Makers of small gearboxes, vice screws, steering pivots and compressors need a thin thrust bearing for a 12 mm shaft. It sits between a turning shoulder and a fixed seat, where there is very little height. It must carry a heavy axial push at rest and a moderate one in steady running, in either direction of rotation. Another bearing takes the radial load, and the machine always keeps a light axial load on this one.

The shoulder and seat are flat, rigid steel, but they are not hardened and must not be marked. The shoulder is undercut at its root. Fitters slide the bearing on by hand, often inside a half-built machine. No piece may have a wrong way up, and nothing small may drop out. The bearing runs in the machine's oil or in grease.

| Need | Target or limit |
|---|---|
| Shaft | 12 h8 (11.973 to 12.000 mm) |
| Housing recess | 26 mm diameter, true to the shaft |
| Height, shoulder to seat | 4.0 mm |
| Flat backing on shoulder and seat | 13 to 25 mm diameter |
| Local pressure on the backing | at most 350 MPa |
| Axial load at rest | 25 kN |
| Running duty | 2 kN at 1,000 r/min for 2,500 h, reached by 90% of bearings |
| Turning torque at 2 kN, oiled | at most 0.5 N·m |
| Temperature | -20 to 120 °C |
| Handling | nothing falls out when any piece is lifted and shaken, either way up |
| Volume | 500,000 bearings a year |

**Design reasoning**

**25 kN in 4 mm**

The height is the hard limit, so I first ask what can carry 25 kN in it. A plain bronze ring would survive the standing load. In running, with an oiled friction coefficient of 0.1 and a mean radius of 9.5 mm, it drags with 2,000 × 0.1 × 9.5 mm = 1.9 N·m, nearly four times the limit. The bearing has to roll.

Balls lose on load. Suppose they took the whole 4 mm and needed no raceways at all. Seventeen would fill the recess, and ISO 76 gives 61.6 × 17 × 4² = 16.8 kN. Rollers touch along a line instead of at a point, so I lay thin needle rollers radially, like spokes, between two flat rings.

A cylinder on a flat ring rolls truly at only one radius and slips toward its ends. For a 4.8 mm roller the mean slip arm is a quarter of its length, 1.2 mm. The drag is then about 2,000 × 0.1 × 1.2 mm = 0.24 N·m. Two short rollers end to end would halve that, but they would double the count and lose contact length at two more rounded ends. One roller per pocket is enough.

**Sharing out the height**

The soft backing settles the washers. Each of 16 rollers carries 25,000 / 16 = 1,560 N on 4.5 mm of contact, or 347 N/mm. Through a washer of thickness t, the peak pressure on the backing is roughly 2 × 347 / (π × t). At 1.0 mm that is 221 MPa. At 0.6 mm, which would make room for fatter rollers, it is 368 MPa and over the limit. So I take two 1.0 mm washers and 2.0 mm rollers. Rollers of 1.5 mm at the same count would stop at 23.8 kN.

The rollers are 4.8 mm long with 0.15 mm edges, which leaves 4.5 mm effective. ISO 76 gives 220 × 16 × 4.5 × 2 = 31.7 kN. I rate the bearing at 29 kN. ISO 281 gives 177 × 4.5^(7/9) × 16^(3/4) × 2^(29/27) = 9.6 kN dynamic. Life at 2 kN is (9.6 / 2)^(10/3) = 187 million turns, or 3,100 h.

Fourteen rollers would reach only about 2,230 h, and sixteen rollers of 4.0 mm about 1,870 h. Fifteen would pass, but I want to fill every other pocket first, and that needs an even number.

**Washers without a wrong side**

A lip on a washer could hold the set together, but it would give the washer a wrong way up. I leave both washers plain, alike and loose. The shaft centres them and the load clamps them.

The bore is 12.15 mm and the rim 25.8 mm. On the smallest shaft a washer can shift 0.089 mm, and it has 0.1 mm to the recess wall. The shaft therefore stops it first, though only just.

The washers are O1 tool steel, hardened through to about 60 HRC. A compound die cuts bore and rim in one stroke, which keeps them concentric at a million pieces a year. Both faces are then ground, because either may be the raceway, and tumbling rounds the edges to 0.1 mm.

**Rollers that share the load**

The rollers are 100Cr6 bearing steel, cropped from wire, squared up in a header, hardened and ground centreless. Eight million a year suits that route.

The middle 2.8 mm is straight. Over the last 1.0 mm at each end a crown falls away, by about 0.007 mm where the rounded edge begins, so that the corners do not dig into the raceway. At 25 kN each contact squeezes in by about 3.84 × 10⁻⁵ × 1,560^0.9 / 4.5^0.8 = 0.009 mm. That takes up the crown, so most of the length then carries load.

All 16 rollers of a bearing come from one gauge lot with a spread of 0.002 mm. Against a total squeeze of 0.017 mm, that upsets the sharing by about an eighth.

**One sheet above, through and below the roller axes**

Loose rollers would skew, rub on each other and fall into the gearbox, so they need a cage. A flat sheet at axis height can guide them but cannot hold them in. Two sheets, one above and one below, can do both, but they must be joined inside 2 mm of height. A solid ring would need eight million pockets a year cut and staked.

I choose one pressed sheet, 0.25 mm thick, with a trough between two flats. The flats lie above the roller axes, the trough floor lies below, and the sloping walls cross axis level.

One pierced window through all three then does everything. On the walls it is 2.08 mm wide and guides the roller with 0.08 mm of play, which keeps skew under 2 degrees. On the flats it narrows to 1.82 mm, and on the floor to 1.88 mm. These tabs stop the roller at either face. The floor tabs catch by only 0.06 mm a side, because the roller must snap in past them.

The flat tabs are 0.9 mm long. A roller can tip over the floor tabs and slide toward a rim, and at the tolerance limits, tabs much shorter than this would let its raised end out. The pocket is 5.0 mm long, for 0.2 mm of end play.

The cage is 1.6 mm high, so it clears each washer by 0.2 mm when centred and carries no thrust. Both rims are folded down and back up. This stiffens a thin ring and gives the shaft a smooth band about 0.5 mm high to run on, where a bare sheet would offer a cut edge. The seam in each fold is 0.25 mm wide, so that a solid bead on the punch can form it. The cage bore is 12.1 mm and its rim 25.8 mm.

The sheet is 16MnCr5, soft-annealed for drawing and case hardened afterwards. A case of about 0.05 mm a side resists the rubbing and leaves 0.15 mm of tougher core, so the bars can spring. The blank is drawn with its centre closed, because an open hole would stretch instead of feeding metal to the inner rim. The centre is pierced and shaved after forming. The pockets are pierced then too, since forming would pull them out of shape.

**Putting it together**

Only strip, wire, rust-preventive oil and bags are bought in. The cage lies with its flats down. Eight rollers go over every other pocket and are pressed in, so each bar has an empty pocket to bend into; then the other eight follow. The force per roller is still to be tested. Each filled cage is shaken as a check. Then washer, cage and washer are stacked, oiled and bagged. The fitter slides them on in that order.

**Check against the brief**

- Shaft: met. The tightest bore is the cage's, 12.1 mm over 12.000 mm.
- Recess: all three layers fit, at 25.8 mm. On the smallest shaft, a washer of nominal size stays only 0.01 mm off the wall, so with scatter in its bore or rim, or a recess out of true, it may rub; to be tested. Before release the rim must shrink, or bore and rim need limits that keep it off the wall.
- Height: met, 1.0 + 2.0 + 1.0 = 4.0 mm nominal.
- Flat backing: met. With all play taken up, the rollers stay between 13.9 and 24.1 mm diameter, inside the flat 13 to 25 mm.
- Backing pressure: 221 MPa by estimate, about 250 MPa under the largest roller; to be tested for marks.
- Load at rest: met, 31.7 kN by ISO 76 against 25 kN.
- Running life: 3,100 h against 2,500 h as a basic rating, which presumes a good oil film. Life in the machine's own oil or grease at 120 °C isn't shown and has to be worked out. Either direction of rotation: met, as rollers and pockets are symmetrical.
- Torque: about 0.24 N·m by estimate; to be tested.
- Temperature: met for the steels, which are tempered well above 120 °C. The lubricant is the user's choice.
- Handling: washers and cage work either way up. Retention is to be tested; at the worst tolerances a tipped roller is held by only a few microns, so the shake check stays, and the flat tabs must grow or the pocket limits tighten.
- Volume: the processes suit 500,000 a year, but the cage tools need a try-out.

Some weak spots stay open. The cage folds have an inside radius of 0.125 mm, half the sheet, which is tight for this steel and needs spheroidised strip. The inner fold is the least certain forming stage. Pockets must be gauged, because I estimate that at a guide width of 2.03 mm the bars would be overstressed during filling. At the full 29 kN rating I estimate a local peak of 4,200 MPa toward the roller ends, above the 4,000 MPa that ISO 76 takes for the middle, so I must reshape the crown or lower the rating. There are no seals, and without the machine's light axial load the rollers would skid.

design.py (build123d, millimetres) builds the pieces and their assembly, and ends with product, the parts list, where each made piece names the folder of its shop programs. Its other words: bodies: what moves as one, the first standing still; joins: how the copies of a body hold; joints: a tree, each at 0 in the pose drawn; loose: taken away before the rest moves; couples: gears, screws, belts and cables; order: each copy with the way it comes from, and how far; show: about six seconds of the product at work; hosted: borne by the machine named in part_of; planet: wheels on a carrier; part_of: the larger machine; yearly: how many are made in a year; spec: the ratings, loads, sizes and flows of such a product.

FILE: design.py
"""Needle roller thrust bearing 12 x 26 x 2: a pressed cage with 16 rollers between two loose washers."""

from build123d import *


# Standard faces, ISO 3031: the bores run on a 12 h8 shaft, the rims fit a 26 mm recess.
CAGE_BORE = 12.1  # E11
CAGE_OD = 25.8  # c12
WASHER_BORE = 12.15  # clears the shaft after punching and hardening
WASHER_OD = 25.8
WASHER_T = 1.0
WASHER_EDGE = 0.1

STATIC_RATING = 29000

# Rollers: 9.6 kN dynamic (ISO 281).
ROLLERS = 16
ROLLER_D = 2.0
ROLLER_LOT = 0.002  # ISO 3096 grade G2: the most by which the diameters in one bearing differ
ROLLER_L = 4.8
ROLLER_EDGE = 0.15
CROWN, CROWN_L = 0.01, 1.0  # drop and length of the relief that takes the load off each end
PITCH_R = 9.5

# Cage: one sheet with a trough between two flats, and both rims doubled back.
SHEET = 0.25
CAGE_H = 1.6  # lower than the rollers, so that it carries no thrust
RIM_H = 1.0
SEAM = SHEET
LIP_EDGE = 0.1
BEND_R = (SHEET + SEAM) / 2  # this and the trough's widths lie on the middle of the sheet
TROUGH_TOP = 2.4
TROUGH_FLOOR = 1.8

# Pockets: the trough's walls guide a roller; tabs on the flats and on the floor stand clear of it and keep it in.
POCKET_L = ROLLER_L + 0.2
GUIDE_W = ROLLER_D + 0.08
FLAT_GAP = ROLLER_D - 0.18  # between the stiff tabs on the flats, which the roller never passes
FLOOR_GAP = ROLLER_D - 0.12  # the hardened bars spring aside here as the roller snaps in from below
FLAT_TAB = 0.9  # holds one end of a tipped roller, so that the other cannot slip out under a rim
FLOOR_TAB = 1.0  # under the roller
RAMP = 0.2
POCKET_R = 0.2

CAGE_WAY, CAGE_SHIFT = 213, 13.8
TOP_WAY, TOP_SHIFT = 211, 27.5
CAGE_ANGLE = 6


def make_washer():
    with BuildPart() as washer:
        with BuildSketch():
            Circle(WASHER_OD / 2)
            Circle(WASHER_BORE / 2, mode=Mode.SUBTRACT)
        extrude(amount=WASHER_T / 2, both=True)
        fillet(washer.edges().filter_by(GeomType.CIRCLE), WASHER_EDGE)
    return washer.part


def roller_section():
    """Half a roller, as radius and length: a straight middle, and a crown that runs into the round edge at each end."""
    radius, end = ROLLER_D / 2, ROLLER_L / 2
    with BuildSketch() as section:
        with BuildLine():
            Line((radius, CROWN_L - end), (radius, end - CROWN_L))
            for way in (1, -1):
                TangentArc((radius, way * (end - CROWN_L)), (radius - CROWN, way * end), tangent=(0, way))
            Polyline((radius - CROWN, end), (0, end), (0, -end), (radius - CROWN, -end))
        make_face()
        fillet(section.vertices().group_by(Axis.X)[1], ROLLER_EDGE)
    return section.sketch


def make_roller():
    with BuildPart() as roller:
        with BuildSketch(Plane.XZ):
            add(roller_section())
        revolve(axis=Axis.Z)
    return roller.part


def cage_section():
    """The sheet from the bore to the outer lip, as radius and height above the roller axes."""
    level = (CAGE_H - SHEET) / 2
    inner, outer = (CAGE_BORE + SHEET) / 2, (CAGE_OD - SHEET) / 2
    fold = SHEET + SEAM
    low = level - RIM_H + SHEET + BEND_R  # the folds on the underside
    with BuildSketch() as section:
        with BuildLine():
            Line((inner, CAGE_H / 2), (inner, low))
            CenterArc((inner + BEND_R, low), BEND_R, 180, 180)
            FilletPolyline(
                (inner + fold, low), (inner + fold, level),
                (PITCH_R - TROUGH_TOP / 2, level), (PITCH_R - TROUGH_FLOOR / 2, -level),
                (PITCH_R + TROUGH_FLOOR / 2, -level), (PITCH_R + TROUGH_TOP / 2, level),
                (outer - fold, level), (outer - fold, low),
                radius=BEND_R,
            )
            CenterArc((outer - BEND_R, low), BEND_R, 180, 180)
            Line((outer, low), (outer, CAGE_H / 2))
        trace(line_width=SHEET)
    return section.sketch


def pocket_corners():
    """One pocket about its middle, x along the roller: three tabs and two guide faces a side."""
    end, middle = POCKET_L / 2, FLOOR_TAB / 2
    flat, guide, floor = FLAT_GAP / 2, GUIDE_W / 2, FLOOR_GAP / 2
    quarter = [(end, flat), (end - FLAT_TAB, flat), (end - FLAT_TAB - RAMP, guide), (middle + RAMP, guide), (middle, floor)]
    side = quarter + [(-x, y) for x, y in reversed(quarter)]
    return side + [(-x, -y) for x, y in side]


def make_cage():
    with BuildPart() as cage:
        with BuildSketch(Plane.XZ):
            add(cage_section())
        revolve(axis=Axis.Z)
        top = cage.edges().filter_by(GeomType.CIRCLE).group_by(Axis.Z)[-1].sort_by(SortBy.RADIUS)
        fillet(top[:2] + top[-2:], LIP_EDGE)
        with BuildSketch(mode=Mode.PRIVATE) as pocket:
            Polygon(*pocket_corners(), align=None)
            fillet(pocket.vertices(), POCKET_R)
        with BuildSketch():
            with PolarLocations(PITCH_R, ROLLERS):
                add(pocket.sketch)
        extrude(amount=CAGE_H, both=True, mode=Mode.SUBTRACT)
    return cage.part


CAGE_OUT = Vector(1, 0).rotate(Axis.Z, CAGE_WAY)
TOP_OUT = Vector(1, 0).rotate(Axis.Z, TOP_WAY)
CAGE_PLACE = Pos(CAGE_OUT * CAGE_SHIFT) * Pos(Z=WASHER_T + ROLLER_D / 2) * Rot(Z=CAGE_ANGLE)
TOP_PLACE = Pos(TOP_OUT * TOP_SHIFT) * Pos(Z=WASHER_T + ROLLER_D + WASHER_T / 2)
ROLLER_PLACES = [CAGE_PLACE * place * Rot(Y=90) for place in PolarLocations(PITCH_R, ROLLERS)]

if __name__ == "__main__":
    washer, cage, roller = make_washer(), make_cage(), make_roller()
    assembly = Compound(children=[
        Pos(Z=WASHER_T / 2) * washer,  # Washer-1
        CAGE_PLACE * cage,  # Cage-1
        *[place * roller for place in ROLLER_PLACES],  # Roller
        TOP_PLACE * washer,  # Washer-2
    ])

UP, DOWN = [0, 0, 1], [0, 0, -1]
NUMBERS = range(1, ROLLERS + 1)
CAGE_RATIO = 0.5  # cage to shaft
ROLL_RATIO = -2 * PITCH_R / ROLLER_D  # roller to cage
ON_WASHER = [1, 3, 4, 5, 16]


def running(slide, turn, seconds):
    others = {f"spin {n}": ROLL_RATIO * CAGE_RATIO * turn for n in NUMBERS if n not in ON_WASHER}
    return {"move": {"shaft.slide": slide, "shaft.turn": turn, **others}, "seconds": seconds, "steady": True}


product = {
    "name": "Needle roller thrust bearing 12 x 26 x 2 with two washers",
    "yearly": 500000,
    "part_of": "machine with a 12 mm shaft, such as a gearbox",
    "pieces": {
        "Washer": {"folder": "washer", "material": "tool steel O1", "finish": "steel"},
        "Cage": {"folder": "cage", "material": "case-hardening steel 16MnCr5", "finish": "steel"},
        "Roller": {"folder": "roller", "material": "bearing steel 100Cr6", "finish": "polished steel"},
    },
    "bodies": {
        "housing washer": ["Washer-1"], "cage": ["Cage-1"], "shaft washer": ["Washer-2"],
        **{f"roller {n}": [f"Roller-{n}"] for n in NUMBERS},
    },
    "joins": [[f"Roller-{n}", "Cage-1", "snap"] for n in NUMBERS],
    "joints": [
        {"name": "cage", "type": "turn-slide", "on": "housing washer", "moves": "cage", "at": CAGE_PLACE.position,
         "axis": -CAGE_OUT, "about": UP, "range": {"slide": [0, CAGE_SHIFT]}, "loose": True, "hosted": True},
        {"name": "shaft", "type": "turn-slide", "on": "housing washer", "moves": "shaft washer", "at": TOP_PLACE.position,
         "axis": -TOP_OUT, "about": UP, "range": {"slide": [0, TOP_SHIFT]}, "loose": True, "hosted": True},
        # Each roller is snapped into its pocket and floats there by about 0.2
        *[{"name": f"spin {n}", "type": "hinge", "on": "cage", "moves": f"roller {n}", "at": place.position,
           "axis": Plane(place).z_dir} for n, place in zip(NUMBERS, ROLLER_PLACES)],
    ],
    "couples": [
        {"follows": "cage.turn", "drive": "shaft.turn", "ratio": CAGE_RATIO,
         "between": ["Roller-9", "Washer-2"], "friction": True, "planet": True},
        *[{"follows": f"spin {n}", "drive": "cage.turn", "ratio": ROLL_RATIO,
           "between": [f"Roller-{n}", "Washer-1"], "friction": True, "planet": True} for n in ON_WASHER],
    ],
    "order": [
        {"group": "filled cage", "steps": [
            {"put": ["Cage-1"]},
            # All from one gauge lot; every other one at a time, so that each bar is pressed from one side and can give way.
            {"put": [f"Roller-{n}" for n in NUMBERS[0::2]], "from": DOWN, "travel": 5},
            {"put": [f"Roller-{n}" for n in NUMBERS[1::2]], "from": DOWN, "travel": 5},
        ]},
        {"put": ["Washer-1"]},
        {"put": ["@filled cage"], "from": UP, "travel": 10},
        {"put": ["Washer-2"], "from": UP, "travel": 10},
    ],
    "show": [
        {"move": {"cage.slide": CAGE_SHIFT, "shaft.slide": TOP_SHIFT / 2}, "seconds": 1},
        running(TOP_SHIFT, 240, 2),
        running(TOP_SHIFT, 420, 1.5),
        running(TOP_SHIFT / 2, 660, 2),
    ],
    # The load is the static axial rating, for the stack between a flat shoulder and a flat seat.
    "spec": {"size": [None, None, 4], "grams": 10, "loads": [{"on": "Washer-2", "newtons": STATIC_RATING, "way": DOWN}]},
}
